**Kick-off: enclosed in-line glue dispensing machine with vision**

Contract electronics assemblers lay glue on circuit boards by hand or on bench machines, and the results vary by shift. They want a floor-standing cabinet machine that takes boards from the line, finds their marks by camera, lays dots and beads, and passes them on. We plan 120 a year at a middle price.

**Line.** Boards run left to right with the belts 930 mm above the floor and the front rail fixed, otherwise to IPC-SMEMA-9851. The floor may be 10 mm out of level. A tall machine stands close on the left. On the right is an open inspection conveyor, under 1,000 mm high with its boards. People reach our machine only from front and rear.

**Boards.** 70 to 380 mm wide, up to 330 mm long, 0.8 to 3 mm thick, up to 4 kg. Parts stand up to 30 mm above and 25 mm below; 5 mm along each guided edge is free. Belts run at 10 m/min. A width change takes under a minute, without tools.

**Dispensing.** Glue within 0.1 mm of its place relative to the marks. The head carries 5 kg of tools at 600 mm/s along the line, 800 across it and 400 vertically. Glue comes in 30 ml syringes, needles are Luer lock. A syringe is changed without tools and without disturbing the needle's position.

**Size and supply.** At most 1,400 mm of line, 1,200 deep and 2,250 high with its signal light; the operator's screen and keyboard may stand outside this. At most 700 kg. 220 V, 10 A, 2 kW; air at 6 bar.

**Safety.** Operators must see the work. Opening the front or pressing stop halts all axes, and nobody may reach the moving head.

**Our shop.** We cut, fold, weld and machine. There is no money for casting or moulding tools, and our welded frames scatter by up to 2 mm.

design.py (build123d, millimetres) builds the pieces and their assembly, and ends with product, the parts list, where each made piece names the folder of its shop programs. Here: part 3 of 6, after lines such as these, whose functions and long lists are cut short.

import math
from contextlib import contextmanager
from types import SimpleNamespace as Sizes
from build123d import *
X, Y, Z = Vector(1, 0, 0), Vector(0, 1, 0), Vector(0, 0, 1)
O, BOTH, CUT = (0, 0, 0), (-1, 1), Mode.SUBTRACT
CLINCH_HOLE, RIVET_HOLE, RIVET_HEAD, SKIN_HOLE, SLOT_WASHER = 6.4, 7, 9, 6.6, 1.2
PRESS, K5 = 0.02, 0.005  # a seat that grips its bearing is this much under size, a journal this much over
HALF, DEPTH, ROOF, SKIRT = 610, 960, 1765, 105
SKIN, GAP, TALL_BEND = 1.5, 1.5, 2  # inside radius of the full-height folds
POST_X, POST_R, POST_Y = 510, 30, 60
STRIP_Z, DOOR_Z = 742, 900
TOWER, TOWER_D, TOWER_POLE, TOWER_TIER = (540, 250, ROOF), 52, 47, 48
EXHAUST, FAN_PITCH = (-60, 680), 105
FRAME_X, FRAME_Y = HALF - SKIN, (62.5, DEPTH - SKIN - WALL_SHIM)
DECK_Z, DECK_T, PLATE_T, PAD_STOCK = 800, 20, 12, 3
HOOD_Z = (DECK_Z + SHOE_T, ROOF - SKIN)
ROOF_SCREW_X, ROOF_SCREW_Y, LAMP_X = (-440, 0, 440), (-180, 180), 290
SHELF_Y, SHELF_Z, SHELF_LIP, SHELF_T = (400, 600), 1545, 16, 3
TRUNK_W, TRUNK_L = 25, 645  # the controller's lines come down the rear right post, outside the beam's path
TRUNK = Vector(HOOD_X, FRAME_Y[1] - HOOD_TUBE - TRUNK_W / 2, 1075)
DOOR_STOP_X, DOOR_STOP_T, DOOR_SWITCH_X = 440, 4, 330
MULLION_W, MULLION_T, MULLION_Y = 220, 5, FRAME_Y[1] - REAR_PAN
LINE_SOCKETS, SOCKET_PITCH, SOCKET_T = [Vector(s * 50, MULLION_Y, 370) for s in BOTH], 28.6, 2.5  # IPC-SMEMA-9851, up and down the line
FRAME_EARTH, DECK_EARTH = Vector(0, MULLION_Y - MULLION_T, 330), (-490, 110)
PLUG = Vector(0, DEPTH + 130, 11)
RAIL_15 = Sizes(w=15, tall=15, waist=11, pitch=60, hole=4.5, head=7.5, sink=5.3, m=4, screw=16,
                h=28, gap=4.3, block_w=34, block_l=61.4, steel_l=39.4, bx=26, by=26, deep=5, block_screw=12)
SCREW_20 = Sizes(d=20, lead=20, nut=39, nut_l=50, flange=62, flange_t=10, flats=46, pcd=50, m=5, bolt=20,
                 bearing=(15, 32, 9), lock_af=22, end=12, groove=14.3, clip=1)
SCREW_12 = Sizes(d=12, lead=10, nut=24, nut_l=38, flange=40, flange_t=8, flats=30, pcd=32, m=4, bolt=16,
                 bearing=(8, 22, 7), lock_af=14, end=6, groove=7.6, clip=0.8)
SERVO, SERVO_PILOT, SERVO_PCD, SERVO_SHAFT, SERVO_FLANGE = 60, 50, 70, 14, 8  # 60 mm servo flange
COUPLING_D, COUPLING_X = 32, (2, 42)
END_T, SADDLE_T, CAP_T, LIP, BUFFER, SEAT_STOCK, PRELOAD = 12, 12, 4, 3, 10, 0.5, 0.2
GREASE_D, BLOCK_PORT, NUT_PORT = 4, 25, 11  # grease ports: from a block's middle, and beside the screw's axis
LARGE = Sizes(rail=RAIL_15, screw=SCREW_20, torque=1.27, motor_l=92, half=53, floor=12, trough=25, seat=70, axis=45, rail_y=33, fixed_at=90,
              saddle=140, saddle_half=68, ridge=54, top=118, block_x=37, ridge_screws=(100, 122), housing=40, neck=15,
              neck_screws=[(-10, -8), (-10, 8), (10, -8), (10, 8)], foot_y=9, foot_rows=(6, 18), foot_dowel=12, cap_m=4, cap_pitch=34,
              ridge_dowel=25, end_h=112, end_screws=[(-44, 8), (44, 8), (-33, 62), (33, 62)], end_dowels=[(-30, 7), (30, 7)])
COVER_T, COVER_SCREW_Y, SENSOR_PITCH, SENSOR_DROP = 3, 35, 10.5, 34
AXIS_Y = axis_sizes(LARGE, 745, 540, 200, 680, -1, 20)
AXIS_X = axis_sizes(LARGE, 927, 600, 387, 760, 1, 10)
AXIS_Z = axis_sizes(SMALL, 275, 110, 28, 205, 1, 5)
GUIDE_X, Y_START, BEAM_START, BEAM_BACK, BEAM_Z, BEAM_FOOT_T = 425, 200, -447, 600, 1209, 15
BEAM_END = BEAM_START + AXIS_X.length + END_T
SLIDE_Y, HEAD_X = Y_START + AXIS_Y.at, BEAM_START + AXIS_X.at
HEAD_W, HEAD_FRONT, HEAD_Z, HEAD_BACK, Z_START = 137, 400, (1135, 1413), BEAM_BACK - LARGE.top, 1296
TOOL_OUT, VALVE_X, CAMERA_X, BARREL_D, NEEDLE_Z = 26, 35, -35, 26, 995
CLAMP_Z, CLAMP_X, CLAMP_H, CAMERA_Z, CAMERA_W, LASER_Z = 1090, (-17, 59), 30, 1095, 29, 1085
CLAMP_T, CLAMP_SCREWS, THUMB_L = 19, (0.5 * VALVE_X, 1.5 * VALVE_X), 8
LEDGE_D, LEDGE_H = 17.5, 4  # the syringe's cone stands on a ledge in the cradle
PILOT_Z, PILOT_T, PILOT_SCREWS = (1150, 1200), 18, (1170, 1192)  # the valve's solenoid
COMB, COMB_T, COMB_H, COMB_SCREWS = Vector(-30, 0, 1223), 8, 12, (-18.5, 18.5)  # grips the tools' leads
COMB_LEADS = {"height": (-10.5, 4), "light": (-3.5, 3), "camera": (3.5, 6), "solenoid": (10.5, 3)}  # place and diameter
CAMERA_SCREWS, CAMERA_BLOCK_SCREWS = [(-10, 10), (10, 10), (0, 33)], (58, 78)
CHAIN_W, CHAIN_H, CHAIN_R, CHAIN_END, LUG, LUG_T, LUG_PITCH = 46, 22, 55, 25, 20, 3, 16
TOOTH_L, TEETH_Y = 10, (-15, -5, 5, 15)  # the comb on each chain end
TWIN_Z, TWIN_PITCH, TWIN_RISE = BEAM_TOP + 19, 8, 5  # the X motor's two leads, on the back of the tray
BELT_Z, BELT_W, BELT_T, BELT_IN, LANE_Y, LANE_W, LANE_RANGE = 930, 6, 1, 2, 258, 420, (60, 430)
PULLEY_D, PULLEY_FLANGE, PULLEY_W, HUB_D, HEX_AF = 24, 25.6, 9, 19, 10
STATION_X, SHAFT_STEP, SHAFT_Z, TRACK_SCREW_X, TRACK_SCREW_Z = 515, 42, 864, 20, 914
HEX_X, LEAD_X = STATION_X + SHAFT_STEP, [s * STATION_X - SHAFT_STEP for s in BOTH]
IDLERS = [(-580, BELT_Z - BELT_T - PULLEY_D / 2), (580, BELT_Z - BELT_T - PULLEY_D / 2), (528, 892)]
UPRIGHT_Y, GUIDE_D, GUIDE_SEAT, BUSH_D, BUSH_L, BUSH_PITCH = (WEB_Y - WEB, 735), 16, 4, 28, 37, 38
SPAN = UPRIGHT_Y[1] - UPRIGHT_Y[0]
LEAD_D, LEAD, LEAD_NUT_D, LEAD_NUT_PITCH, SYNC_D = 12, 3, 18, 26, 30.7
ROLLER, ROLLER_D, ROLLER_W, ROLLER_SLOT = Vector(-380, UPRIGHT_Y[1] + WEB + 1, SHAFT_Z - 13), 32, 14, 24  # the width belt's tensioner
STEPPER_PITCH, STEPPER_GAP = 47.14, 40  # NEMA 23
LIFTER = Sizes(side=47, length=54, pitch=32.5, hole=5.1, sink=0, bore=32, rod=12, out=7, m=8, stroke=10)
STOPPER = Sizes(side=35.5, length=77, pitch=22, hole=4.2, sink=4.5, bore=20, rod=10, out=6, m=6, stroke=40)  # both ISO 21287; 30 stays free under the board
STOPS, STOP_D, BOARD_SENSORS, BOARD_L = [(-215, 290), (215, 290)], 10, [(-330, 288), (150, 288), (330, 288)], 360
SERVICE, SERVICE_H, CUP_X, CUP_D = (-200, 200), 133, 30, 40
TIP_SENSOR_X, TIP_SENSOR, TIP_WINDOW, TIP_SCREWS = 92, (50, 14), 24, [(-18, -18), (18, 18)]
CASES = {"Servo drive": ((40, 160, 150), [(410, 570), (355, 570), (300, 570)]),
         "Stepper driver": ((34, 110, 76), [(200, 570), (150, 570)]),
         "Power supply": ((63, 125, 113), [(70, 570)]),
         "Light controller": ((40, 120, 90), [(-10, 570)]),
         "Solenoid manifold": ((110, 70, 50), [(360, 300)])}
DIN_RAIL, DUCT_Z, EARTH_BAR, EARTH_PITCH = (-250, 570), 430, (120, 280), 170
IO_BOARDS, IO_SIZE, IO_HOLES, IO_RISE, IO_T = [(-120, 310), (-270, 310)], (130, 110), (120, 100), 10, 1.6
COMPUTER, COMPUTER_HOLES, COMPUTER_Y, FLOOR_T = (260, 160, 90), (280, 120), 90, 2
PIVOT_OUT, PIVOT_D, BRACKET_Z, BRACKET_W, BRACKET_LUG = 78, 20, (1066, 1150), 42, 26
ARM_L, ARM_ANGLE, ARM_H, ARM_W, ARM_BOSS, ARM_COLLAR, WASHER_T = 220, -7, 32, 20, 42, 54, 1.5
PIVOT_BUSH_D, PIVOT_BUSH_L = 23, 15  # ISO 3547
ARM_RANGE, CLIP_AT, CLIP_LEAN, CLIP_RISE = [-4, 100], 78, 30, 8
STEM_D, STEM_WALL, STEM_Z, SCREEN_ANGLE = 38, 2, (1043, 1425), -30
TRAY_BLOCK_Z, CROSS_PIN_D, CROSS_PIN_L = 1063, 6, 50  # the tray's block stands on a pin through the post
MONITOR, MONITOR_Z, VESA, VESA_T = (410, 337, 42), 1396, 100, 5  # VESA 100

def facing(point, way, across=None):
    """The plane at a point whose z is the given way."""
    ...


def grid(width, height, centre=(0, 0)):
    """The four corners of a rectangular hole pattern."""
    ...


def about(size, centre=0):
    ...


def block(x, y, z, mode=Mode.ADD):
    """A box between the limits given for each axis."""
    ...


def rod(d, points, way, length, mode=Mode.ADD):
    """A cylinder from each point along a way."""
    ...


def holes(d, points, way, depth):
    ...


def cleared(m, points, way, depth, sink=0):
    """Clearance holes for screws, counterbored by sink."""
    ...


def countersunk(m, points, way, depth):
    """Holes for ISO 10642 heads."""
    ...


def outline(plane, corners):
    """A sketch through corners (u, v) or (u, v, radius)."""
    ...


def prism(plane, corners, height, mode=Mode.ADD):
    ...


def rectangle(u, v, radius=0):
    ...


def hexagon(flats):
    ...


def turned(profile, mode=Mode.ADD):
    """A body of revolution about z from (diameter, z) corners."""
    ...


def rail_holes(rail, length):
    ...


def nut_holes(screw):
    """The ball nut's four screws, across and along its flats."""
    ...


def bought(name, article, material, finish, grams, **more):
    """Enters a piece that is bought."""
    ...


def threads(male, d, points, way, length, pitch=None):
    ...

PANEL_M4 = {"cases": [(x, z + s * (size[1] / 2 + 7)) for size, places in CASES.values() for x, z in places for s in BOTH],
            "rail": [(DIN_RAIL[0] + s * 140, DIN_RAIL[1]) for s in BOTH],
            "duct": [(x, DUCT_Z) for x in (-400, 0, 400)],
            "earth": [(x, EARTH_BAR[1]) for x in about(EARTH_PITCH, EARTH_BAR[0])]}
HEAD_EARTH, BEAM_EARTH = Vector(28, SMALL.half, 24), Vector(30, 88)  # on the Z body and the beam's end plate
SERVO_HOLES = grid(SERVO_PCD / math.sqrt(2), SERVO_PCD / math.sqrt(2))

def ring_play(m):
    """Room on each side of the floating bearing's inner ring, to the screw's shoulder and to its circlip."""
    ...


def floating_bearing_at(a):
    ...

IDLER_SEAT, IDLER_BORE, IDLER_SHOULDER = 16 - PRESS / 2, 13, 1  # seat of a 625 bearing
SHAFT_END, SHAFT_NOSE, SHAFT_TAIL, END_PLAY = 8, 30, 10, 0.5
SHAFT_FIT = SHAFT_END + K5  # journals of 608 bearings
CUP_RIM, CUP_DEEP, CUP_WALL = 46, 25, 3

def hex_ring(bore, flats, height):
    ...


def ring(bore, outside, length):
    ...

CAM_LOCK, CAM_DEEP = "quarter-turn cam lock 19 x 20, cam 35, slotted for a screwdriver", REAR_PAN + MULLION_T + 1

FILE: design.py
@bought("Cam lock body", CAM_LOCK, "zinc", "chrome", 26, threads=threads(True, 19, [O], -Z, 20, 1))
def make_cam_lock_body():
    with BuildPart() as body:
        turned([(12, -20), (19, -20), (19, 0), (24, 0), (22, 3), (12, 3)])
    return body.part


@bought("Cam lock nut", CAM_LOCK, "zinc steel", "zinc steel", 4, threads=threads(False, 19, [O], Z, 3, 1))
def make_cam_lock_nut():
    return hex_ring(19, 23, 3)


@bought("Cam lock plug", CAM_LOCK, "zinc", "chrome", 14)
def make_cam_lock_plug():
    with BuildPart() as plug:
        turned([(0, -CAM_DEEP), (11.9, -CAM_DEEP), (11.9, 3.05), (15, 3.05), (15, 4), (0, 4)])
        block(about(8), about(8), (-CAM_DEEP - 2, -CAM_DEEP))
        block(about(9), about(2), (-4, 4), CUT)
    return plug.part


@bought("Cam lock cam", CAM_LOCK, "zinc steel", "zinc steel", 12)
def make_cam_lock_cam():
    with BuildPart() as cam:
        prism(Plane.XY.offset(-CAM_DEEP), rectangle((-9, 35), about(18), 5), -2)
        block(about(8), about(8), (-CAM_DEEP - 2, -CAM_DEEP), CUT)
    return cam.part


# ---------------------------------------------------------------- bought: guides, screws, motors

def rail_bar(rail, length, play, mode=Mode.ADD):
    w, n, h = rail.w / 2 + play, rail.waist / 2 + play, rail.tall
    side = [(w, 0), (w, 0.45 * h), (n, 0.58 * h), (n, 0.68 * h), (w, 0.8 * h), (w, h + play)]
    prism(Plane.YZ.offset(-length / 2), side + [(-y, z) for y, z in side[::-1]], length, mode)


def make_profile_rail(axis):
    rail = axis.m.rail
    with BuildPart() as part:
        rail_bar(rail, axis.rail_l, 0)
        with Locations(*[(x, 0, rail.tall) for x in rail_holes(rail, axis.rail_l)]):
            CounterBoreHole(rail.hole / 2, rail.head / 2, rail.sink)
    return part.part


def make_guide_block(rail):
    with BuildPart() as part:
        block(about(rail.steel_l), about(rail.block_w), (rail.gap, rail.h))
        block(about(rail.block_l), about(rail.block_w - 1), (rail.gap, rail.h - 1))  # end caps and seals
        rail_bar(rail, rail.block_l, 0.05, CUT)
        if rail is RAIL_15:  # the sealed grease ports on its end caps
            rod(8, [(x, 0, rail.h) for x in about(2 * BLOCK_PORT)], -Z, 1)
            holes(3, [(x, 0, rail.h) for x in about(2 * BLOCK_PORT)], -Z, 4)
        holes(rail.m, [(x, y, rail.h) for x, y in grid(rail.bx, rail.by)], -Z, rail.deep)
    return part.part


def thread_length(axis):
    return floating_bearing_at(axis) - ring_play(axis.m) - (axis.m.fixed_at - 2 * LIP)


def make_ball_screw(axis):
    """z = 0 is the shoulder on the fixed bearings; bought with its ends machined."""
    s, length = axis.m.screw, thread_length(axis)
    (journal, _, width), start = s.bearing, axis.m.fixed_at - 2 * LIP
    nose, step, groove = 24 - start, 44 - start, length + width + 2 * ring_play(axis.m)
    tail = journal + (K5 if axis.m is LARGE else -2 * K5)
    with BuildPart() as part:
        turned([(0, nose), (s.end, nose), (s.end, step), (journal, step), (journal, 0), (s.d, 0), (s.d, length), (tail, length), (tail, groove),
                (s.groove, groove), (s.groove, groove + s.clip + 0.1), (journal, groove + s.clip + 0.1), (journal, groove + 4), (0, groove + 4)])
    return part.part


def make_ball_nut(s):
    with BuildPart() as nut:
        rod(s.flange, [O], -Z, s.flange_t)
        block(about(s.flats), about(s.flange), (-s.flange_t, 0), Mode.INTERSECT)
        rod(s.nut - 0.02, [O], Z, s.nut_l - s.flange_t)
        cleared(s.m, [(x, y, 0) for x, y in nut_holes(s)], -Z, s.flange_t)
        Hole(s.d / 2)
    return nut.part


def make_lock_nut(s):
    with BuildPart() as nut:
        rod(s.d, [O], Z, 6)
        prism(Plane.XY.offset(6), hexagon(s.lock_af), 8)
        Hole(s.bearing[0] / 2)
    return nut.part


def make_circlip(s):
    with BuildPart() as clip:
        turned(rectangle((s.groove, s.bearing[0] + 3.5), (0, s.clip)))
        block((0, s.d), about(2), (0, s.clip), CUT)
    return clip.part


SERVO_HUB = Sizes(d=COUPLING_D, length=COUPLING_X[1] - COUPLING_X[0], m=4, x=11.5, screw=12, screws=(7, 33))
STEPPER_HUB = Sizes(d=20, length=25, m=3, x=7, screw=8, screws=(4, 21))
COLLAR_HUB = Sizes(d=28, length=10, m=3, x=11, screw=8, screws=(5,))


def hub_threads(hub):
    return threads(False, hub.m, [(hub.x, -0.5, z) for z in hub.screws], -Y, hub.screw - hub.m - 0.5)


def slit(hub):
    """The slit of a clamping hub, and the holes of the screws across it."""
    block((0, hub.d), about(1), (0, hub.length), CUT)
    cleared(hub.m, [(hub.x, hub.d, z) for z in hub.screws], -Y, hub.d, sink=hub.d - hub.m)
    holes(hub.m, [(hub.x, 0, z) for z in hub.screws], -Y, hub.d)


def coupling(hub, first, second):
    outside, length = hub.d, hub.length
    with BuildPart() as part:
        turned([(second, 0), (outside, 0), (outside, 0.4 * length), (outside - 3, 0.4 * length), (outside - 3, 0.6 * length), (outside, 0.6 * length),
                (outside, length), (second, length)])
        holes(first, [O], Z, length / 2)
        slit(hub)
    return part.part


def make_screw_coupling(s):
    return coupling(SERVO_HUB, SERVO_SHAFT, s.end)


def make_buffer(s):
    return ring(s.d + 2, s.bearing[1] + 0.08, BUFFER + LIP)  # squeezed in its seat, and captive on the screw


SERVO_PLUGS, PLUG_OUT = (36, 14), 11  # power and encoder plugs, from the motor's tail


def make_servo_case(length):
    with BuildPart() as case:  # the flange's face is z = 0
        prism(Plane.XY, rectangle(about(SERVO), about(SERVO), 4), -length)
        for x, y in grid(SERVO, SERVO):
            prism(Plane.XY.offset(-SERVO_FLANGE), rectangle(about(21, x), about(21, y), 4), -length, CUT)
        rod(SERVO_PILOT - 0.02, [O], Z, 3)
        cleared(5, [(x, y, 0) for x, y in SERVO_HOLES], -Z, SERVO_FLANGE)
        for z in SERVO_PLUGS:
            block(about(24), (SERVO / 2, SERVO / 2 + PLUG_OUT), about(16, z - length))
        turned([(0, 3), (SERVO_SHAFT + 0.1, 3), (SERVO_SHAFT + 0.1, -14), (31, -14), (31, -58), (SERVO_SHAFT + 0.1, -58), (SERVO_SHAFT + 0.1, -72), (0, -72)], CUT)
    return case.part


def make_servo_rotor():
    with BuildPart() as rotor:
        turned([(0, 30), (SERVO_SHAFT, 30), (SERVO_SHAFT, -14.1), (30, -14.1), (30, -57.9), (SERVO_SHAFT, -57.9), (SERVO_SHAFT, -71), (0, -71)])
    return rotor.part

def enter_axis(name, axis):
    """The rails, blocks, screw and nut of one axis."""
    rail, s, large = axis.m.rail, axis.m.screw, axis.m is LARGE
    guide = f"profile rail and carriage {'15' if large else 'miniature 12'}, standard, {axis.rail_l} long, {11.4 if large else 2.84} kN"
    drive = f"ball screw and nut {s.d} x {s.lead}, thread {thread_length(axis):g} long, {11.1 if large else 3.9} kN"
    if large:  # the tool plate's weight keeps the Z nut on one flank
        drive += ", nut preloaded by oversize balls"
    bought(f"{name} rail", guide, "bearing steel", "ground steel", round(axis.rail_l * (1.45 if large else 0.65)))
    bought(f"{name} guide block", guide, "bearing steel", "ground steel", 180 if large else 34,
           threads=threads(False, rail.m, [(x, y, rail.h) for x, y in grid(rail.bx, rail.by)], -Z, rail.deep))
    bought(f"{name} ball screw", drive, "bearing steel", "bright steel", round((thread_length(axis) + 35) * s.d ** 2 / 175),
           threads=threads(True, s.d, [O], Z, thread_length(axis), s.lead) + threads(True, s.bearing[0], [(0, 0, 1 - 2 * s.bearing[2])], -Z, 19, 1))
    bought(f"{name} ball nut", drive, "bearing steel", "grey steel", 390 if large else 130,
           threads=threads(False, s.d, [(0, 0, -s.flange_t)], Z, s.nut_l, s.lead))


def sized(prefix, name):
    """The name of a module's piece: X and Y share theirs."""
    return prefix + name if prefix else name[0].upper() + name[1:]


def enter_module(prefix, s, motor, grams):
    """What is bought for one size of module."""
    journal, outer, _ = s.bearing
    bought(sized(prefix, "servo motor"), motor, "aluminium", "black paint", grams)
    bought(sized(prefix, "servo rotor"), motor, "steel", "ground steel", 300)
    bought(sized(prefix, "screw coupling"), f"clamping disc coupling {COUPLING_D} x 40, bores {SERVO_SHAFT} and {s.end}, 6 N m", "aluminium", "aluminium", 70,
           threads=hub_threads(SERVO_HUB))
    bought(sized(prefix, "lock nut"), f"bearing lock nut M{journal} x 1, self-locking", "steel", "blackened steel", journal, threads=threads(False, journal, [O], Z, 14, 1))
    bought(sized(prefix, "circlip"), f"external circlip DIN 471 {journal} x {s.clip}", "spring steel", "blackened steel", 0.5, flexible=True)
    bought(sized(prefix, "buffer"), f"urethane buffer ring {s.d + 2} x {outer} x {BUFFER + LIP}", "TPU", "black rubber", 5)


for axis_name, axis_data in (("X", AXIS_X), ("Y", AXIS_Y), ("Z", AXIS_Z)):
    enter_axis(axis_name, axis_data)
enter_module("", SCREW_20, "AC servo motor 60, 400 W, 1.27 N m, peak 3.8 N m, 3000 rpm, 17-bit encoder", 900)
enter_module("Z ", SCREW_12, "AC servo motor 60, 200 W, 0.64 N m, peak 1.9 N m, 3000 rpm, 17-bit encoder, 24 V brake 1.3 N m", 900)

STEPPER = "NEMA stepper motor 23, 56 x 56, D shaft 8, 1.2 N m, with encoder"


@bought("Stepper motor", STEPPER, "laminated steel", "black paint", 690)
def make_stepper_motor():
    with BuildPart() as motor:
        prism(Plane.XY, rectangle(about(56.4), about(56.4), 4), -56)
        for x, y in grid(56.4, 56.4):
            prism(Plane.XY.offset(-5), rectangle(about(19, x), about(19, y), 4), -56, CUT)
        rod(38.1, [O], Z, 1.6)
        holes(5.2, [(x, y, 0) for x, y in grid(STEPPER_PITCH, STEPPER_PITCH)], -Z, 5)
        block(about(18), (28.2, 36), (-54, -42))
        holes(SHAFT_END + 0.1, [(0, 0, 1.6)], -Z, 50)
    return motor.part


@bought("Stepper shaft", STEPPER, "stainless steel 303", "ground steel", 27)
def make_stepper_shaft():
    with BuildPart() as shaft:
        rod(SHAFT_END, [(0, 0, 21)], -Z, 69.3)
        block((3.5, 4), about(8), (6, 21), CUT)
    return shaft.part


@bought("Stepper coupling", "clamping beam coupling 20 x 25, bores 8 and 8, 2 N m", "aluminium", "aluminium", 16, threads=hub_threads(STEPPER_HUB))
def make_stepper_coupling():
    return coupling(STEPPER_HUB, SHAFT_END, SHAFT_END)


@bought("Stepper spacer", "aluminium spacer 5.3 x 9 x 40", "aluminium", "aluminium", 4.5)
def make_stepper_spacer():
    return ring(5.3, 9, STEPPER_GAP)


@bought("Idler spacer", "stepped bearing spacer 5.2 x 8 / 12 x 1.5", "steel", "zinc steel", 0.8)
def make_idler_spacer():
    with BuildPart() as spacer:
        turned([(5.2, 0), (12, 0), (12, IDLER_SHOULDER), (8, IDLER_SHOULDER), (8, IDLER_SHOULDER + 0.5), (5.2, IDLER_SHOULDER + 0.5)])
    return spacer.part


LEAD_SCREW = "lead screw and flanged nut Tr12 x 3, ends machined"


@bought("Width screw", LEAD_SCREW, "steel C45", "bright steel", 380, threads=threads(True, LEAD_D, [O], Z, SPAN - END_PLAY, LEAD))
def make_width_screw():
    with BuildPart() as screw:
        rod(SHAFT_END, [(0, 0, -SHAFT_NOSE)], Z, SPAN + 2 * SHAFT_NOSE + 6)
        rod(SHAFT_FIT, [(0, 0, -SHAFT_TAIL)], Z, SPAN + 2 * SHAFT_TAIL)
        rod(LEAD_D, [O], Z, SPAN - END_PLAY)
    return screw.part


@bought("Width nut", LEAD_SCREW, "bronze", "brass", 55, threads=threads(False, LEAD_D, [(0, 0, -5)], Z, 22, LEAD))
def make_width_nut():
    with BuildPart() as nut:
        turned([(LEAD_D + 0.1, -5), (34, -5), (34, 0), (LEAD_NUT_D, 0), (LEAD_NUT_D, 17), (LEAD_D + 0.1, 17)])
        cleared(4, [(0, y, 0) for y in about(LEAD_NUT_PITCH)], -Z, 5)
    return nut.part


@bought("Width pulley", "timing pulley HTD 5M, 20 teeth, 9 mm belt, bore 8, set screw", "aluminium", "aluminium", 32, threads=threads(False, 4, [(0, -4, 16)], -Y, 6.8))
def make_width_pulley():
    with BuildPart() as pulley:
        turned([(SHAFT_END, 0), (36, 0), (36, 1), (SYNC_D, 1), (SYNC_D, 11), (36, 11), (36, 12), (22, 12), (22, 20), (SHAFT_END, 20)])
        holes(4, [(0, 0, 16)], -Y, 11)
    return pulley.part


def belt_side(wheels, out):
    """The outline clockwise round wheels (x, z, radius), grown by out; a wheel of negative radius bears on the belt's back."""
    wheels = [(Vector(x, z), radius + out) for x, z, radius in wheels]
    normals = [(b - a).normalized().rotate(Axis.Z, math.degrees(math.acos((p - q) / (b - a).length))) for (a, p), (b, q) in zip(wheels, wheels[1:] + wheels[:1])]
    with BuildSketch(Plane.XZ) as sketch:
        with BuildLine():
            for k, (centre, radius) in enumerate(wheels):
                run = Line(wheels[k - 1][0] + normals[k - 1] * wheels[k - 1][1], centre + normals[k - 1] * radius)
                TangentArc(run @ 1, centre + normals[k] * radius, tangent=run % 1)
        make_face()
    return sketch.sketch


def belt_round(wheels, thickness, width):
    with BuildPart() as belt:
        extrude(belt_side(wheels, thickness), amount=width / 2, both=True)
        extrude(belt_side(wheels, 0), amount=width / 2, both=True, mode=CUT)
    return belt.part


@bought("Width belt", "timing belt HTD 5M, 9 wide, 2160 long", "rubber", "black rubber", 70)
def make_width_belt():
    return belt_round([*[(x, 0, SYNC_D / 2) for x in LEAD_X], (ROLLER.X, ROLLER.Z - SHAFT_Z, ROLLER_D / 2)], 1.7, 9)


# At 30 N of tension the two belts pass 37 N; with 4 kg their fabric backs drag 10 N on the hard-anodised ledges
@bought("Conveyor belt", "antistatic flat belt 6 x 1, urethane on a low-friction polyester fabric back, finger-spliced", "TPU", "dark green rubber", 18)
def make_conveyor_belt():
    r = PULLEY_D / 2
    wheels = [(*IDLERS[0], r), (*IDLERS[1], r), (HEX_X, SHAFT_Z, r), (*IDLERS[2], -r - BELT_T)]
    return belt_round([(x, z - BELT_Z, radius) for x, z, radius in wheels], BELT_T, BELT_W)


TENSIONER = "smooth idler roller 32 x 12 on a sealed ball bearing, bore 5"


@bought("Tensioner hub", TENSIONER, "steel", "ground steel", 10)
def make_tensioner_hub():
    return ring(5.1, 12, ROLLER_W)


@bought("Tensioner roller", TENSIONER, "aluminium", "aluminium", 26)
def make_tensioner_roller():
    with BuildPart() as roller:
        turned(rectangle((12.1, ROLLER_D), (1, ROLLER_W - 1)))
    return roller.part


GUIDE_L, LIFT_ROD_L = SPAN + 2 * GUIDE_SEAT, 135


def make_guide_rod(length):
    with BuildPart() as part:
        turned([(0, 0), (GUIDE_D - 1, 0), (GUIDE_D - 0.02, 0.5), (GUIDE_D - 0.02, length - 0.5), (GUIDE_D - 1, length), (0, length)])
        holes(6, [O], Z, 15)
        holes(6, [(0, 0, length)], -Z, 15)
    return part.part


for rod_name, rod_length in (("Width guide", GUIDE_L), ("Lift guide", LIFT_ROD_L)):
    bought(rod_name, f"hardened and ground shaft 16 g6 x {rod_length}, ends tapped M6", "hardened shaft steel", "chrome", round(1.55 * rod_length),
           threads=threads(False, 6, [O], Z, 15) + threads(False, 6, [(0, 0, rod_length)], -Z, 15))


bought("Ball bush", "linear ball bush LMH16UU, oval flange", "bearing steel", "ground steel", 110)
bought("Long ball bush", "double linear ball bush LMH16LUU, oval flange", "bearing steel", "ground steel", 180)


def make_ball_bush(length):
    with BuildPart() as bush:
        rod(48, [O], -Z, 6)
        block(about(48), about(34), (-6, 0), Mode.INTERSECT)
        rod(BUSH_D - 0.02, [O], Z, length - 6)
        cleared(4, [(x, 0, 0) for x in about(BUSH_PITCH)], -Z, 6)
        Hole(GUIDE_D / 2 + 0.02)
    return bush.part


@bought("Stop collar", "slit clamping collar 16 x 28 x 10", "aluminium", "aluminium", 11, threads=hub_threads(COLLAR_HUB))
def make_stop_collar():
    with BuildPart() as collar:
        turned(rectangle((GUIDE_D, COLLAR_HUB.d), (0, COLLAR_HUB.length)))
        slit(COLLAR_HUB)
    return collar.part


def make_cylinder_body(c):
    with BuildPart() as body:
        prism(Plane.XY, rectangle(about(c.side), about(c.side), 4), c.length)
        holes(c.hole, [(x, y, 0) for x, y in grid(c.pitch, c.pitch)], Z, c.length)
        if c.sink:
            holes(7.5, [(x, y, c.length) for x, y in grid(c.pitch, c.pitch)], -Z, c.sink)
        holes(c.bore, [(0, 0, 10)], Z, 10 + c.stroke)
        for y, z in zip(about(10), (15, 15 + c.stroke)):  # the reed switches
            block((c.side / 2, c.side / 2 + 3), about(5, y), about(22, z))
        holes(c.rod + 0.1, [(0, 0, 10)], Z, c.length)
        rod(10, [(0, -c.side / 2, z) for z in (8, c.length - 8)], -Y, 12)
    return body.part


def make_cylinder_rod(c):
    with BuildPart() as part:
        turned([(0, 10), (c.bore - 0.1, 10), (c.bore - 0.1, 20), (c.rod, 20), (c.rod, c.length + c.out), (0, c.length + c.out)])
        holes(c.m, [(0, 0, c.length + c.out)], -Z, c.m + 6)
    return part.part


for unit, c, unit_grams in (("Lift", LIFTER, 260), ("Stop", STOPPER, 130)):
    article = f"compact air cylinder {c.bore} x {c.stroke}, inside thread M{c.m}, with throttled push-in fittings and two reed sensors"
    bought(f"{unit} cylinder", article, "aluminium", "aluminium", unit_grams)
    bought(f"{unit} cylinder rod", article, "stainless steel", "stainless steel", unit_grams // 6, threads=threads(False, c.m, [(0, 0, c.length + c.out)], -Z, c.m + 6))


@bought("Chain end", "end link with lug and strain relief comb for a cable drag chain 16 x 39, bend radius 55", "PA6", "black plastic", 22)
def make_chain_end():
    with BuildPart() as link:
        block((-CHAIN_END, 0), about(CHAIN_W), (0, CHAIN_H))
        block((-CHAIN_END, 0), about(CHAIN_W - 7), (LUG_T, CHAIN_H - LUG_T), CUT)
        block((0, LUG), about(CHAIN_W), (0, LUG_T))
        countersunk(4, [(LUG / 2, y, LUG_T) for y in about(LUG_PITCH)], -Z, LUG_T)
        for y in TEETH_Y:
            block((LUG, LUG + TOOTH_L), about(4, y), (LUG_T / 2, LUG_T))
            block((LUG + TOOTH_L - 3, LUG + TOOTH_L), about(7, y), (LUG_T / 2, LUG_T))
    return link.part


# ---------------------------------------------------------------- bought: sensors and tools

@bought("Axis sensor", "inductive home and limit switch 18 x 18, 5 mm on steel and 2 on aluminium, NPN, 24 V", "PBT", "yellow plastic", 25)
def make_axis_sensor():
    with BuildPart() as sensor:  # y points to the saddle
        block(about(18), (-5, SENSOR_DROP - 1), (0, 18))
        cleared(3, [(x, 0, 0) for x in about(SENSOR_PITCH)], Z, 18)
    return sensor.part


@bought("Board sensor", "photoelectric sensor with background suppression, 150 mm, NPN, 24 V", "PBT", "black plastic", 20)
def make_board_sensor():
    with BuildPart() as sensor:
        block(about(40), about(12), (0, 3))
        block(about(22), about(12), (0, 32))
        rod(7, [(x, 0, 32) for x in about(10)], Z, 1)
        cleared(3, [(x, 0, 0) for x in about(32)], Z, 3)
    return sensor.part


@bought("Tip sensor", "needle tip sensor with two crossed light beams, 0.01 mm, two NPN outputs, 24 V", "aluminium", "black paint", 70,
        threads=threads(False, 4, [(x, y, 0) for x, y in TIP_SCREWS], Z, 9))
def make_tip_sensor():
    side, tall = TIP_SENSOR
    with BuildPart() as sensor:  # after each change the needle is swept through both beams, and the camera finds the window
        prism(Plane.XY, rectangle(about(side), about(side), 4), tall)
        Hole(TIP_WINDOW / 2)
        holes(4, [(x, y, 0) for x, y in TIP_SCREWS], Z, 9)
    return sensor.part


@bought("Height sensor", "laser height sensor 100 +/- 35 mm, RS-485, 24 V", "aluminium", "black paint", 35)
def make_height_sensor():
    with BuildPart() as sensor:
        prism(Plane.YZ, rectangle((-21, 4), about(44), 2), -20)
        cleared(3, [(0, 0, z) for z in about(37)], -X, 20)
    return sensor.part


C_MOUNT, LENS_L, FILTER_D = 25.4, 48, 27  # C-mount, 1 inch x 32; filter thread M27 x 0.5


@bought("Camera", "GigE camera 29 x 29 x 42, 1.3 megapixels, C-mount, PoE", "aluminium", "black paint", 70,
        threads=threads(False, 3, [(x, CAMERA_W / 2, z) for x, z in CAMERA_SCREWS], -Y, 4) + threads(False, C_MOUNT, [O], Z, 5, 0.794))
def make_camera():
    with BuildPart() as camera:
        prism(Plane.XY, rectangle(about(CAMERA_W), about(CAMERA_W), 2), 42)
        block(about(14), about(12), (42, 54))
        holes(C_MOUNT, [O], Z, 5)
        holes(3, [(x, CAMERA_W / 2, z) for x, z in CAMERA_SCREWS], -Y, 4)
    return camera.part


@bought("Lens", "C-mount lens 25 mm, field 20 x 16 at 105 mm", "aluminium", "black paint", 75,
        threads=threads(True, C_MOUNT, [O], Z, 4, 0.794) + threads(False, FILTER_D, [(0, 0, -LENS_L)], Z, 4, 0.5))
def make_lens():
    with BuildPart() as lens:
        turned([(0, 4), (C_MOUNT, 4), (C_MOUNT, 0), (28, 0), (28, -8), (32, -8), (32, -18), (29, -18), (29, -24), (32, -24), (32, -38), (30, -38),
                (30, -LENS_L), (FILTER_D, -LENS_L), (FILTER_D, 4 - LENS_L), (0, 4 - LENS_L)])
    return lens.part


@bought("Ring light", "LED ring light 50, white, 24 V 3 W", "aluminium", "black paint", 55, threads=threads(True, FILTER_D, [O], Z, 3.5, 0.5))
def make_ring_light():
    with BuildPart() as light:
        turned([(23, 3.5), (FILTER_D, 3.5), (FILTER_D, 0), (50, 0), (50, -16), (46, -16), (23, -8)])
    return light.part


VALVE, VALVE_L, VALVE_FEED = "needle dispensing valve 26, air opens, spring closes, 7 bar, Luer lock", 135, 52
SYRINGE_Z, SYRINGE_L = CLAMP_Z - CLAMP_H / 2 + LEDGE_H + 3, 100
HOSE_SEAT, HOSE_GRIP = -7, 8  # the glue hose's fitting, from the foot of the syringe's barrel


@bought("Dispensing valve", VALVE, "stainless steel 303", "stainless steel", 290)
def make_dispensing_valve():
    with BuildPart() as valve:  # z = 0 is the needle's tip
        turned([(0, 24), (4, 24), (4, 30), (12, 30), (12, 38), (BARREL_D, 42), (BARREL_D, 64), (BARREL_D - 2, 64), (BARREL_D - 2, 66), (BARREL_D, 66),
                (BARREL_D, 120), (14, 122), (14, 126), (20, 126), (20, VALVE_L - 1), (18, VALVE_L), (0, VALVE_L)])
        rod(9, [(0, 0, VALVE_FEED)], -X, 18)
        rod(8, [(0, 0, 116)], -Y, 22)
        holes(3, [(1.5, 0, VALVE_FEED)], -X, 20)  # the glue's way with the valve open
        holes(2, [(0, 0, VALVE_FEED)], -Z, VALVE_FEED)
    return valve.part


@bought("Valve solenoid", "fast 3/2 solenoid valve, 2 ms, normally closed, 24 V 3 W, push-in 4", "PA6", "black plastic", 55)
def make_valve_solenoid():
    low, top = PILOT_Z
    with BuildPart() as valve:  # y = 0 lies on the tool plate; the air comes in on top and leaves at the front
        prism(Plane.XY, rectangle(about(14), (-PILOT_T, 0), 1), top - low)
        rod(8, [(0, -PILOT_T / 2 - 3, top - low)], Z, 8)
        rod(8, [(0, -PILOT_T, 7)], -Y, 8)
        cleared(3, [(0, 0, z - low) for z in PILOT_SCREWS], -Y, PILOT_T)
    return valve.part


@bought("Lead clamp", "strain relief clamp for four leads of 3 to 6 mm", "PA6", "black plastic", 4)
def make_lead_clamp():
    with BuildPart() as clamp:
        block(about(46), (-COMB_T, 0), about(COMB_H))
        for x, d in COMB_LEADS.values():
            block(about(d, x), (-d, 0), about(COMB_H), CUT)
        cleared(3, [(x, 0, 0) for x in COMB_SCREWS], -Y, COMB_T)
    return clamp.part


@bought("Needle", "dispensing needle 21 G x 13, Luer lock", "PP", "orange plastic", 0.4)
def make_needle():
    with BuildPart() as needle:
        turned([(0.5, 0), (0.8, 0), (0.8, 13), (3, 13), (6, 24), (7.5, 30), (4, 30), (4, 21), (0.5, 16)])
    return needle.part


@bought("Syringe", "syringe barrel 30 ml, light-proof, with piston and air adapter", "PP", "black plastic", 55)
def make_syringe():
    with BuildPart() as syringe:
        turned([(0, -12), (4, -12), (4, HOSE_SEAT), (9, HOSE_SEAT), (9, -6), (BARREL_D, 0), (BARREL_D, SYRINGE_L - 10), (34, SYRINGE_L - 10), (34, SYRINGE_L), (8, SYRINGE_L),
                (8, SYRINGE_L + 8), (0, SYRINGE_L + 8)])
    return syringe.part


@bought("Hose fitting", "female Luer lock fitting with knurled grip 10, barb for a 3 x 1.5 hose", "stainless steel 303", "stainless steel", 4.5)
def make_hose_fitting():
    with BuildPart() as fitting:  # z = 0 meets the syringe's shoulder, and the hose starts at the other end
        turned([(1.5, -HOSE_GRIP), (10, -HOSE_GRIP), (10, 0), (4, 0), (4, -5), (1.5, -5)])
    return fitting.part


@bought("Thumb screw", "knurled thumb screw M4 x 8, with collar, head 16 x 9.5, nylon", "PA6", "black plastic", 1.3, threads=threads(True, 4, [O], -Z, THUMB_L))
def make_thumb_screw():
    with BuildPart() as screw:
        turned([(0, -THUMB_L), (3, -THUMB_L), (4, 0.5 - THUMB_L), (4, 0), (8, 0), (8, 6), (16, 6), (16, 9.5, 0.5), (0, 9.5)])
    return screw.part


@bought("Wiper sponge", "needle wiping sponge 34 x 25", "foam", "yellow foam", 1)
def make_wiper_sponge():
    with BuildPart() as sponge:
        rod(CUP_D - 2 * CUP_WALL, [O], Z, CUP_DEEP)
    return sponge.part


@bought("Work board", "customer's circuit panel 360 x 419 x 1.6", "FR4", "green plastic", 450, prop=True)
def make_work_board():
    with BuildPart() as board:
        prism(Plane.XY, rectangle(about(BOARD_L), about(LANE_W - 0.5), 3), 1.6)
    return board.part


# ---------------------------------------------------------------- bought: controls

BARREL = threads(True, 22, [(0, 0, -1)], -Z, 13, 1.5)
STOP_BUTTON, PUSH_BUTTON = "low emergency stop switch with yellow collar, 22 hole, twist release, 2 NC", "lit 24 V push switch with metal bezel, 22 hole, 1 NO"
KEY_SWITCH, ISOLATOR = "metal key switch with two keys, 22 hole, maintained, 1 NO", "rotary main switch 22 mm, 2 poles, 230 V 16 A"


def operator_body(collar, height, bore):
    with BuildPart() as body:
        turned([(0, -14), (22, -14), (22, 0), (collar, 0), (collar, 2), (29, 3), (28, height), (bore, height), (bore, 1), (12, 1), (12, -10), (0, -10)])
    return body.part


@bought("Emergency stop body", STOP_BUTTON, "PA6", "yellow plastic", 14, threads=BARREL)
def make_emergency_stop_body():
    return operator_body(40, 11, 18)


@bought("Emergency stop head", STOP_BUTTON, "PA6", "red plastic", 9)
def make_emergency_stop_head():
    with BuildPart() as head:
        turned([(0, -5), (11.9, -5), (11.9, 6), (17.9, 6), (17.9, 16), (30, 16), (30, 26), (24, 30), (0, 31)])
    return head.part


@bought("Button bezel", PUSH_BUTTON, "zinc", "chrome", 22, threads=BARREL)
def make_button_bezel():
    return operator_body(32, 9, 24)


bought("Start button", PUSH_BUTTON, "PC", "#0d7a58 plastic", 3)
bought("Reset button", PUSH_BUTTON, "PC", "#c47a12 plastic", 3)


def make_button_cap():
    with BuildPart() as cap:
        turned([(0, -6), (11.9, -6), (11.9, 5), (23.9, 5), (23.9, 10), (20, 11), (0, 11)])
    return cap.part


@bought("Key switch body", KEY_SWITCH, "zinc", "chrome", 24, threads=BARREL)
def make_key_switch_body():
    return operator_body(30, 9, 19)


@bought("Key", KEY_SWITCH, "zinc", "black plastic", 24)
def make_key():
    with BuildPart() as key:  # the lock's plug, its key, and the spare on a ring
        turned([(0, -10), (11.9, -10), (11.9, 1.1), (18.9, 1.1), (18.9, 9), (0, 9)])
        prism(Plane.YZ.offset(-2), [(-4, 9), (4, 9), (4, 14), (11, 18, 3), (11, 38, 6), (-11, 38, 6), (-11, 18, 3), (-4, 14)], 4)
        with Locations((0, -12, 31)):
            Torus(9, 0.8)
        prism(Plane.YZ.offset(-2), [(-17, 21, 5), (-17, 41, 5), (-38, 41, 4), (-40, 34), (-58, 33), (-58, 29), (-40, 28), (-38, 21, 4)], 4)
    return key.part


@bought("Main switch body", ISOLATOR, "PA6", "yellow plastic", 20, threads=BARREL)
def make_main_switch_body():
    return operator_body(56, 9, 19)


@bought("Main switch knob", ISOLATOR, "PA6", "red plastic", 10)
def make_main_switch_knob():
    with BuildPart() as knob:
        turned([(0, -10), (11.9, -10), (11.9, 1.1), (18.9, 1.1), (18.9, 10), (30, 10), (30, 14), (0, 14)])
        prism(Plane.XY.offset(14), rectangle(about(10), about(42), 4), 14)
    return knob.part


@bought("Contact block", "switch contacts with screw terminals and ring nut, for 22 mm operators, 230 V 16 A", "PA6", "grey plastic", 32, threads=threads(False, 22, [O], Z, 13, 1.5))
def make_contact_block():
    with BuildPart() as contacts:
        rod(29, [O], Z, 14)
        block(about(28), about(38), (14, 42))
        holes(22, [O], Z, 13.5)
    return contacts.part


TOWER_LIGHT = "LED tower light 52, red, amber and green, with buzzer, 24 V 4 W"


def tower_bayonet(z):
    """The lip by which each tier locks to the one under it."""
    return [(TOWER_D, z), (41, z), (41, z + 2), (44, z + 2), (44, z + 4), (0, z + 4)]


@bought("Tower light base", TOWER_LIGHT, "ABS", "#b3ad9c plastic", 150, threads=threads(True, 20, [O], -Z, 14, 1.5))
def make_tower_light_base():
    top = TOWER_POLE + TOWER_TIER
    with BuildPart() as base:
        turned([(0, -14), (20, -14), (20, 0), (34, 0), (34, 4), (20, 6), (20, TOWER_POLE), (TOWER_D - 4, TOWER_POLE), (TOWER_D, TOWER_POLE + 3),
                *tower_bayonet(top)])
    return base.part


for colour, shade in (("green", "#0f9a3c"), ("amber", "#f07a10"), ("red", "#c8141c")):
    bought(f"Tower light {colour}", TOWER_LIGHT, "PC", f"{shade} plastic", 45)


def make_tower_tier(last=False):
    crown = [(TOWER_D, TOWER_TIER + 2, 5), (0, TOWER_TIER + 2)] if last else tower_bayonet(TOWER_TIER)
    with BuildPart() as tier:
        turned([*reversed(tower_bayonet(0)), *crown])
    return tier.part


@bought("Panel nut", "panel nut M20 x 1.5", "brass", "nickel", 5, threads=threads(False, 20, [O], Z, 3, 1.5))
def make_panel_nut():
    return hex_ring(20, 24, 3)


@bought("Cable gland", "cable gland M20 x 1.5, cable 7 to 13 mm, nylon, IP68", "PA6", "black plastic", 11, threads=threads(True, 20, [O], -Z, 9, 1.5))
def make_cable_gland():
    with BuildPart() as gland:
        prism(Plane.XY, hexagon(24), 5)
        turned([(0, -9), (20, -9), (20, 8), (24, 8), (24, 22), (16, 27), (0, 27)])
        Hole(5.1)
    return gland.part


@bought("Fan", "axial fan 120 x 25, 24 V 3 W, with guard", "PBT", "black plastic", 170)
def make_fan():
    with BuildPart() as fan:
        prism(Plane.XY, rectangle(about(120), about(120), 6), 25)
        turned(rectangle((42, 115), (0, 25)), CUT)
        with PolarLocations(39, 7):
            with Locations(Location((0, 0, 11), (50, 0, 0))):
                Box(39, 22, 1.5)
        for d in (56, 70, 84, 98):  # the guard's rings and spokes
            turned(rectangle((d, d + 4), (23, 25)))
        block(about(116), about(3), (23, 25))
        block(about(3), about(116), (23, 25))
        cleared(4, [(x, y, 0) for x, y in grid(FAN_PITCH, FAN_PITCH)], Z, 25)
    return fan.part


@bought("Work lamp", "LED bar lamp 600, 24 V 8 W", "aluminium", "white plastic", 260)
def make_work_lamp():
    with BuildPart() as lamp:
        block(about(2 * LAMP_X + 20), about(24), (0, 2))
        prism(Plane.YZ.offset(15 - LAMP_X), [(-12, 0), (12, 0), (12, 18, 8), (-12, 18, 8)], 2 * LAMP_X - 30)
        holes(SKIN_HOLE, [(s * LAMP_X, 0, 0) for s in BOTH], Z, 2)
    return lamp.part


@bought("Door switch", "coded magnetic safety switch, two channels, closes within 8 mm, 24 V", "PBT", "red plastic", 40, threads=threads(False, 4, [(x, 0, 0) for x in about(40)], -Z, 8))
def make_door_switch():
    with BuildPart() as switch:  # it hangs under the sill and looks up at the door's magnet
        block(about(56), (-38, 7), (-13, 0))
        holes(4, [(x, 0, 0) for x in about(40)], -Z, 8)
    return switch.part


MAGNET, MAGNET_PITCH, MAGNET_EAR = Vector(DOOR_SWITCH_X, 19, DOOR_Z + SKIN), 60, 7


@bought("Door magnet", "coded magnet for the safety switch, two M4 holes", "PBT", "red plastic", 15)
def make_door_magnet():
    with BuildPart() as magnet:  # ISO 14119: it comes off only with a tool
        block(about(MAGNET_PITCH + 14), about(14), (0, MAGNET_EAR))
        block(about(MAGNET_PITCH - 18), about(14), (0, 10))
        cleared(4, [(x, 0, 0) for x in about(MAGNET_PITCH)], Z, MAGNET_EAR)
        holes(10, [(x, 0, 0) for x in about(MAGNET_PITCH)], Z, 1.5)
    return magnet.part


@bought("Line socket", "SMEMA flange socket, round, 14 poles, 30 V", "PA6", "black plastic", 14)
def make_line_socket():
    with BuildPart() as socket:
        prism(Plane.XY, rectangle(about(36.5), about(36.5), 4), SOCKET_T)
        turned([(0, -14), (26, -14), (26, 14), (21, 14), (21, 4), (0, 4)])
        cleared(3, [(x, y, 0) for x, y in grid(SOCKET_PITCH, SOCKET_PITCH)], Z, SOCKET_T)
    return socket.part


@bought("Air unit", "air filter regulator G1/4 with shut-off, gauge and pressure switch, 10 bar", "aluminium", "grey paint", 420,
        threads=threads(False, 5, [(0, y, 0) for y in about(28)], X, 10))
def make_air_unit():
    with BuildPart() as unit:
        block((0, 44), about(44), about(36))
        rod(32, [(22, 0, 18)], Z, 42)
        rod(36, [(22, 0, -18)], -Z, 75)
        rod(34, [(44, 0, 0)], X, 14)
        rod(15, [(22, -40, 0)], Y, 80)
        holes(5, [(0, y, 0) for y in about(28)], X, 10)
    return unit.part


CONTROLLER_SIZE = (210, 150, 46)


@bought("Dispense controller", "dispense controller with precision regulator and timed output for a valve solenoid, 24 V, 7 bar", "steel", "black paint", 1400,
        threads=threads(False, 4, [(x, y, 0) for x, y in grid(170, 100)], Z, 8))
def make_dispense_controller():
    w, d, h = CONTROLLER_SIZE
    with BuildPart() as case:
        prism(Plane.XZ.offset(-d / 2), rectangle(about(w), (0, h), 3), d)
        block((-85, -25), (-d / 2, 1 - d / 2), (12, 34), CUT)
        rod(18, [(x, -d / 2, h / 2) for x in (10, 65)], -Y, 10)
        holes(4, [(x, y, 0) for x, y in grid(170, 100)], Z, 8)
    return case.part


@bought("Computer", "fanless industrial computer with six-axis motion card (16 inputs and 16 open-collector outputs on its own 24 V), PoE and RS-485 ports, 230 V 90 W", "aluminium", "dark grey paint", 3600)
def make_computer():
    w, d, h = COMPUTER
    with BuildPart() as case:
        block(about(w), about(d), (0, h))
        block(about(w + 40), about(d), (0, 2))
        with Locations(*[(x, 0, h) for x in range(-110, 111, 20)]):
            Box(10, d, 20, mode=CUT)
        holes(5.5, [(x, y, 0) for x, y in grid(*COMPUTER_HOLES)], Z, 2)
    return case.part


bought("Servo drive", "AC servo drive 230 V 400 W, 2.8 A, peak 10 A, with brake output and two-channel STO", "PC-ABS", "dark grey plastic", 800)
bought("Stepper driver", "closed-loop stepper driver 24 V 4.2 A", "aluminium", "black paint", 280)
bought("Power supply", "enclosed power supply 230 V to 24 V 10 A 240 W", "aluminium", "aluminium", 1000)
bought("Light controller", "LED light controller, two channels, 24 V", "aluminium", "black paint", 350)
bought("Solenoid manifold", "manifold with three 5/2 solenoid valves, a regulator for the lift and a dump valve, 24 V 2 W each", "aluminium", "aluminium", 600)


def make_case(name):
    """A unit on the electrical plate: two ears, and a row of terminals on its face."""
    w, h, d = CASES[name][0]
    with BuildPart() as case:
        block(about(w), about(h), (0, d))
        block(about(w), about(h + 28), (0, 3))
        block(about(w - 14), about(h - 20), (d, d + 8))
        holes(5.5, [(0, s * (h / 2 + 7), 0) for s in BOTH], Z, 3)
    return case.part


@bought("DIN rail", "top-hat rail EN 60715, 35 x 7.5, 300 long", "zinc steel", "zinc steel", 100)
def make_din_rail():
    side = [(13.5, 0), (13.5, 6.5), (17.5, 6.5), (17.5, 7.5), (12.5, 7.5), (12.5, 1)]
    with BuildPart() as rail:
        prism(Plane.YZ.offset(-150), side + [(-y, z) for y, z in side[::-1]], 300)
        holes(5.5, [(s * 140, 0, 0) for s in BOTH], Z, 1)
    return rail.part


RAIL_UNITS = {"Breaker": (112, (36, 82, 70)), "Contactor": (68, (45, 77, 85)), "Safety relay": (19, (45, 99, 114)), "Line relay": (-18, (18, 80, 70)),
              "Terminal block": (-80, (90, 50, 42))}
bought("Breaker", "miniature circuit breaker, 2 poles, C10, 230 V", "PA6", "white plastic", 220)
bought("Contactor", "contactor 4 poles 18 A with mirror contact, coil 24 V with diode", "PA6", "grey plastic", 370)
bought("Safety relay", "two-channel safety relay with monitored reset, two instant and three delayed contacts, 24 V", "PA6", "yellow plastic", 320)
bought("Line relay", "interface relay module with two dry contacts, coils 24 V", "PA6", "grey plastic", 60)
bought("Terminal block", "terminal block, 16 ways, 2.5 mm2, eight with fuses of 1 to 6.3 A", "PA6", "grey plastic", 130)


def make_rail_unit(name):
    w, h, d = RAIL_UNITS[name][1]
    with BuildPart() as case:  # it clips on an EN 60715 rail
        block(about(w), about(h), (3, d - 15))
        block(about(w), about(h - 36), (3, d))
        block(about(w), about(33.8), (3, 7.5), CUT)
        block(about(w), about(35), (6.5, 7.5), CUT)
    return case.part


@bought("Wire duct", "slotted wire duct 40 x 40, 860 long", "PVC", "grey plastic", 280)
def make_wire_duct():
    with BuildPart() as duct:
        block(about(860), about(40), (0, 40))
        block(about(860), about(36), (2, 40), CUT)
        with Locations(*[(x, 0, 40) for x in range(-400, 401, 40)]):
            Box(8, 40, 60, mode=CUT)
        holes(5.5, [(x, 0, 0) for x, _ in PANEL_M4["duct"]], Z, 2)
    return duct.part


@bought("Post trunking", "self-adhesive cable trunking 25 x 25 with lid, 645 long", "PVC", "grey plastic", 70)
def make_post_trunking():
    with BuildPart() as trunking:
        block(about(TRUNK_W), about(TRUNK_W), (0, TRUNK_L))
        block(about(TRUNK_W - 2.4), about(TRUNK_W - 2.4), (0, TRUNK_L), CUT)
        block((-TRUNK_W, 0), about(TRUNK_W - 2.4), about(70, SHELF_Z + 15 - TRUNK.Z), CUT)  # broken out where the lines come in
    return trunking.part


@bought("Earth bar", "earth bar with 24 terminals", "brass", "brass", 160)
def make_earth_bar():
    with BuildPart() as bar:
        block(about(EARTH_PITCH + 14), about(12), (0, 3))
        block(about(EARTH_PITCH - 14), about(12), (0, 10))
        cleared(4, [(x, 0, 0) for x in about(EARTH_PITCH)], Z, 3)
    return bar.part


@bought("Earth weld stud", "earth stud M5 x 14 for stud welding, with contact flange 13, ring lug, toothed lock washer and nuts", "steel", "copper", 8)
def make_earth_weld_stud():
    with BuildPart() as stud:
        turned([(0, 0), (13, 0), (13, 2), (5, 2), (5, 14), (0, 14)])
        prism(Plane.XY, hexagon(8), 10)
        prism(Plane.XY.offset(4), rectangle((-6, 18), about(11), 4), 1.5)
    return stud.part


@bought("Earth stud", "earth stud M5 with ring lug, toothed lock washer and nuts", "brass", "brass", 9, threads=threads(True, 5, [O], -Z, MULLION_T))
def make_earth_stud():
    with BuildPart() as stud:
        add(make_earth_weld_stud())
        rod(5, [O], -Z, MULLION_T)
    return stud.part


@bought("Mains plug", "earthed mains plug 230 V 10 A", "PVC", "black plastic", 45)
def make_mains_plug():
    with BuildPart() as plug:
        prism(Plane.XZ, rectangle(about(36), about(2 * PLUG.Z), 6), -40)
        for x, z in ((-7, -4), (7, -4), (0, 6)):
            block(about(1.5, x), (40, 58), about(6.3, z))
    return plug.part


@bought("Standoff", "hexagon standoff M3 x 10, male and female", "brass", "nickel", 2, threads=threads(True, 3, [O], -Z, 6) + threads(False, 3, [(0, 0, IO_RISE)], -Z, 6))
def make_standoff():
    with BuildPart() as standoff:
        prism(Plane.XY, hexagon(5.5), IO_RISE)
        rod(3, [O], -Z, 6)
        holes(3, [(0, 0, IO_RISE)], -Z, 6)
    return standoff.part


# ---------------------------------------------------------------- bought: operator's station

SCREEN, BEZEL = "19 inch LCD monitor 5:4, VESA 100, 24 V 20 W", 17


@bought("Monitor", SCREEN, "ABS", "black plastic", 1700, threads=threads(False, 4, [(x, y, 0) for x, y in grid(VESA, VESA)], Z, 9))
def make_monitor():
    w, h, d = MONITOR
    with BuildPart() as case:  # z = 0 is its mounting face
        prism(Plane.XY.offset(d - 20), rectangle(about(w), about(h), 8), 20)
        extrude(outline(Plane.XY.offset(d - 20), rectangle(about(w - 70), about(h - 60), 40)), amount=d - 20, dir=-Z, taper=40)
        block(about(w - 2 * BEZEL), about(h - 2 * BEZEL), (d - 6, d), CUT)
        prism(Plane.XY.offset(d - 20), [(5, -h / 2), (15, -h / 2 - 9, 4), (55, -h / 2 - 9, 4), (65, -h / 2)], 12)  # the sockets' hood
        rod(6, [(w / 2 - BEZEL / 2, 22 + 16 * k - h / 2, d) for k in range(5)], Z, 0.8)
        holes(4, [(x, y, 0) for x, y in grid(VESA, VESA)], Z, 9)
    return case.part


@bought("Monitor screen", SCREEN, "glass", "#45464b plastic", 1000)
def make_monitor_screen():
    w, h, d = MONITOR
    with BuildPart() as panel:
        block(about(w - 2 * BEZEL - 3), about(h - 2 * BEZEL - 3), (d - 6, d - 3))
    return panel.part


@bought("Keyboard", "compact wireless keyboard 330 x 125", "ABS", "#8d8e93 plastic", 400)
def make_keyboard():
    with BuildPart() as keyboard:
        prism(Plane.XY.offset(3), rectangle(about(330), about(125), 6), 15)
        rod(14, [(x, y, 0) for x, y in grid(290, 95)], Z, 3)
        with Locations((0, 0, 20.5)):
            with GridLocations(19, 19, 16, 6):
                Box(16, 16, 5)
    return keyboard.part


@bought("Mouse", "wireless mouse", "ABS", "black plastic", 80)
def make_mouse():
    with BuildPart() as mouse:
        prism(Plane.XY, rectangle(about(62), about(108), 28), 33)
        fillet(mouse.edges().group_by(Axis.Z)[-1], 18)
    return mouse.part


@bought("Tube cap", "ribbed end cap for tube 38 x 2", "LDPE", "black plastic", 6)
def make_tube_cap():
    bore = STEM_D - 2 * STEM_WALL
    ribs = [p for z in (-12, -8, -4) for p in ((bore - 1, z), (bore + 0.08, z + 1.5), (bore + 0.08, z + 3), (bore - 1, z + 3))]  # squeezed as fitted
    with BuildPart() as cap:
        turned([(0, 0), (bore - 4, 0), (bore - 4, -12), *ribs, (bore - 1, 0), (STEM_D, 0), (STEM_D, 3, 1), (0, 3)])
    return cap.part


@bought("Cable clip", "self-adhesive cable clip for 8 mm", "PA6", "black plastic", 3)
def make_cable_clip():
    with BuildPart() as clip:  # the cable lies along y
        block(about(20), about(20), (0, 2))
        rod(14, [(0, -4, CLIP_RISE)], Y, 8)
        holes(9, [(0, -4, CLIP_RISE)], Y, 8)
    return clip.part


@bought("Twin cable clip", "self-adhesive cable clip for two leads of 6 mm", "PA6", "black plastic", 2)
def make_twin_cable_clip():
    seats = [(x, -4, TWIN_RISE) for x in about(TWIN_PITCH)]
    with BuildPart() as clip:  # the cables lie along y
        block(about(20), about(20), (0, 1.5))
        rod(9, seats, Y, 8)
        holes(6.2, seats, Y, 8)
    return clip.part


KNOB_STUD = 20


@bought("Star knob", "star knob 40, M8 x 20", "PA6", "black plastic", 28, threads=threads(True, 8, [O], -Z, KNOB_STUD))
def make_star_knob():
    with BuildPart() as knob:
        turned([(0, -KNOB_STUD), (6, -KNOB_STUD), (8, 1 - KNOB_STUD), (8, 0), (18, 0), (18, 11), (40, 13), (40, 25, 3), (0, 25)])
        with PolarLocations(23, 7):
            Cylinder(6, 60, mode=CUT)
    return knob.part


@bought("Thrust washer", "PTFE-faced thrust washer 20 x 28 x 1.5", "bronze", "bronze", 4)
def make_thrust_washer():
    return ring(PIVOT_D + 0.2, 28, WASHER_T)

@bought("Cross pin", "slotted spring pin ISO 8752, 6 x 50", "stainless spring steel 301", "stainless steel", 7)
def make_cross_pin():
    with BuildPart() as pin:  # squeezed as fitted
        turned([(3.6, 0), (5, 0), (CROSS_PIN_D, 1.2), (CROSS_PIN_D, CROSS_PIN_L - 1.2), (5, CROSS_PIN_L), (3.6, CROSS_PIN_L)])
        block((0, CROSS_PIN_D), about(0.6), (0, CROSS_PIN_L), CUT)
    return pin.part


@bought("Pivot bush", "wrapped composite bush 20 x 23 x 15", "steel", "grey steel", 11)
def make_pivot_bush():
    return ring(PIVOT_D + 0.02, PIVOT_BUSH_D + 0.06, PIVOT_BUSH_L)


@bought("Friction spring", "wave washer 21 x 32 x 0.5, 2.5 high when free", "spring steel", "blackened steel", 2, flexible=True)
def make_friction_spring():
    return ring(21, 32, 1)


@bought("Pivot cap", "domed end washer 8.4 x 36", "stainless steel 303", "chrome", 28)
def make_pivot_cap():
    with BuildPart() as cap:
        turned([(8.4, 0), (PIVOT_D - 0.5, 0), (PIVOT_D - 0.5, 1), (36, 1), (36, 3), (20, 6), (8.4, 6)])
    return cap.part


# ---------------------------------------------------------------- where each copy goes, in the order of assembly

PLACES, BODIES, JOINS, STEPS = {}, {"frame": []}, [], [[]]
JOINTS, COUPLES, STOPS_AT, LOOPS, FOLLOWERS, DRIVES = [], [], [], [], [], []

# The earth stud on the inside of each touchable piece; its lug points along x
EARTHS = {"Mullion-1": facing(FRAME_EARTH, -Y), "Deck-1": facing((*DECK_EARTH, DECK_Z), Z),
          "Lower panel-1": facing((260, SKIN, 700), Y), "Front strip-1": facing((280, SKIN, 790), Y),
          "Roof-1": facing((-520, 200, HOOD_Z[1]), -Z), "Rear panel-1": facing((-545, DEPTH, 1690), -Y),
          "Door frame-1": facing((GAP + SKIN - POST_X, 19, 1680), X, Z)}
for k, (s, side) in enumerate(zip(BOTH, ("Left", "Right")), 1):
    EARTHS.update({f"{side} wall-1": facing((s * FRAME_X, 740, 300), X * -s), f"{side} post-1": facing((s * 552, SKIN, 620), Y, X * -s),
                   f"Rear door-{k}": facing((s * 470, FRAME_Y[1] - SKIN, 370), -Y, X * s)})
MOVING_EARTHS = (facing((BEAM_END, BEAM_BACK - BEAM_EARTH.Y, BEAM_Z + BEAM_EARTH.X), X, Y),
                 facing((HEAD_X + HEAD_EARTH.Y, HEAD_BACK - HEAD_EARTH.Z, Z_START - HEAD_EARTH.X), X, Z))
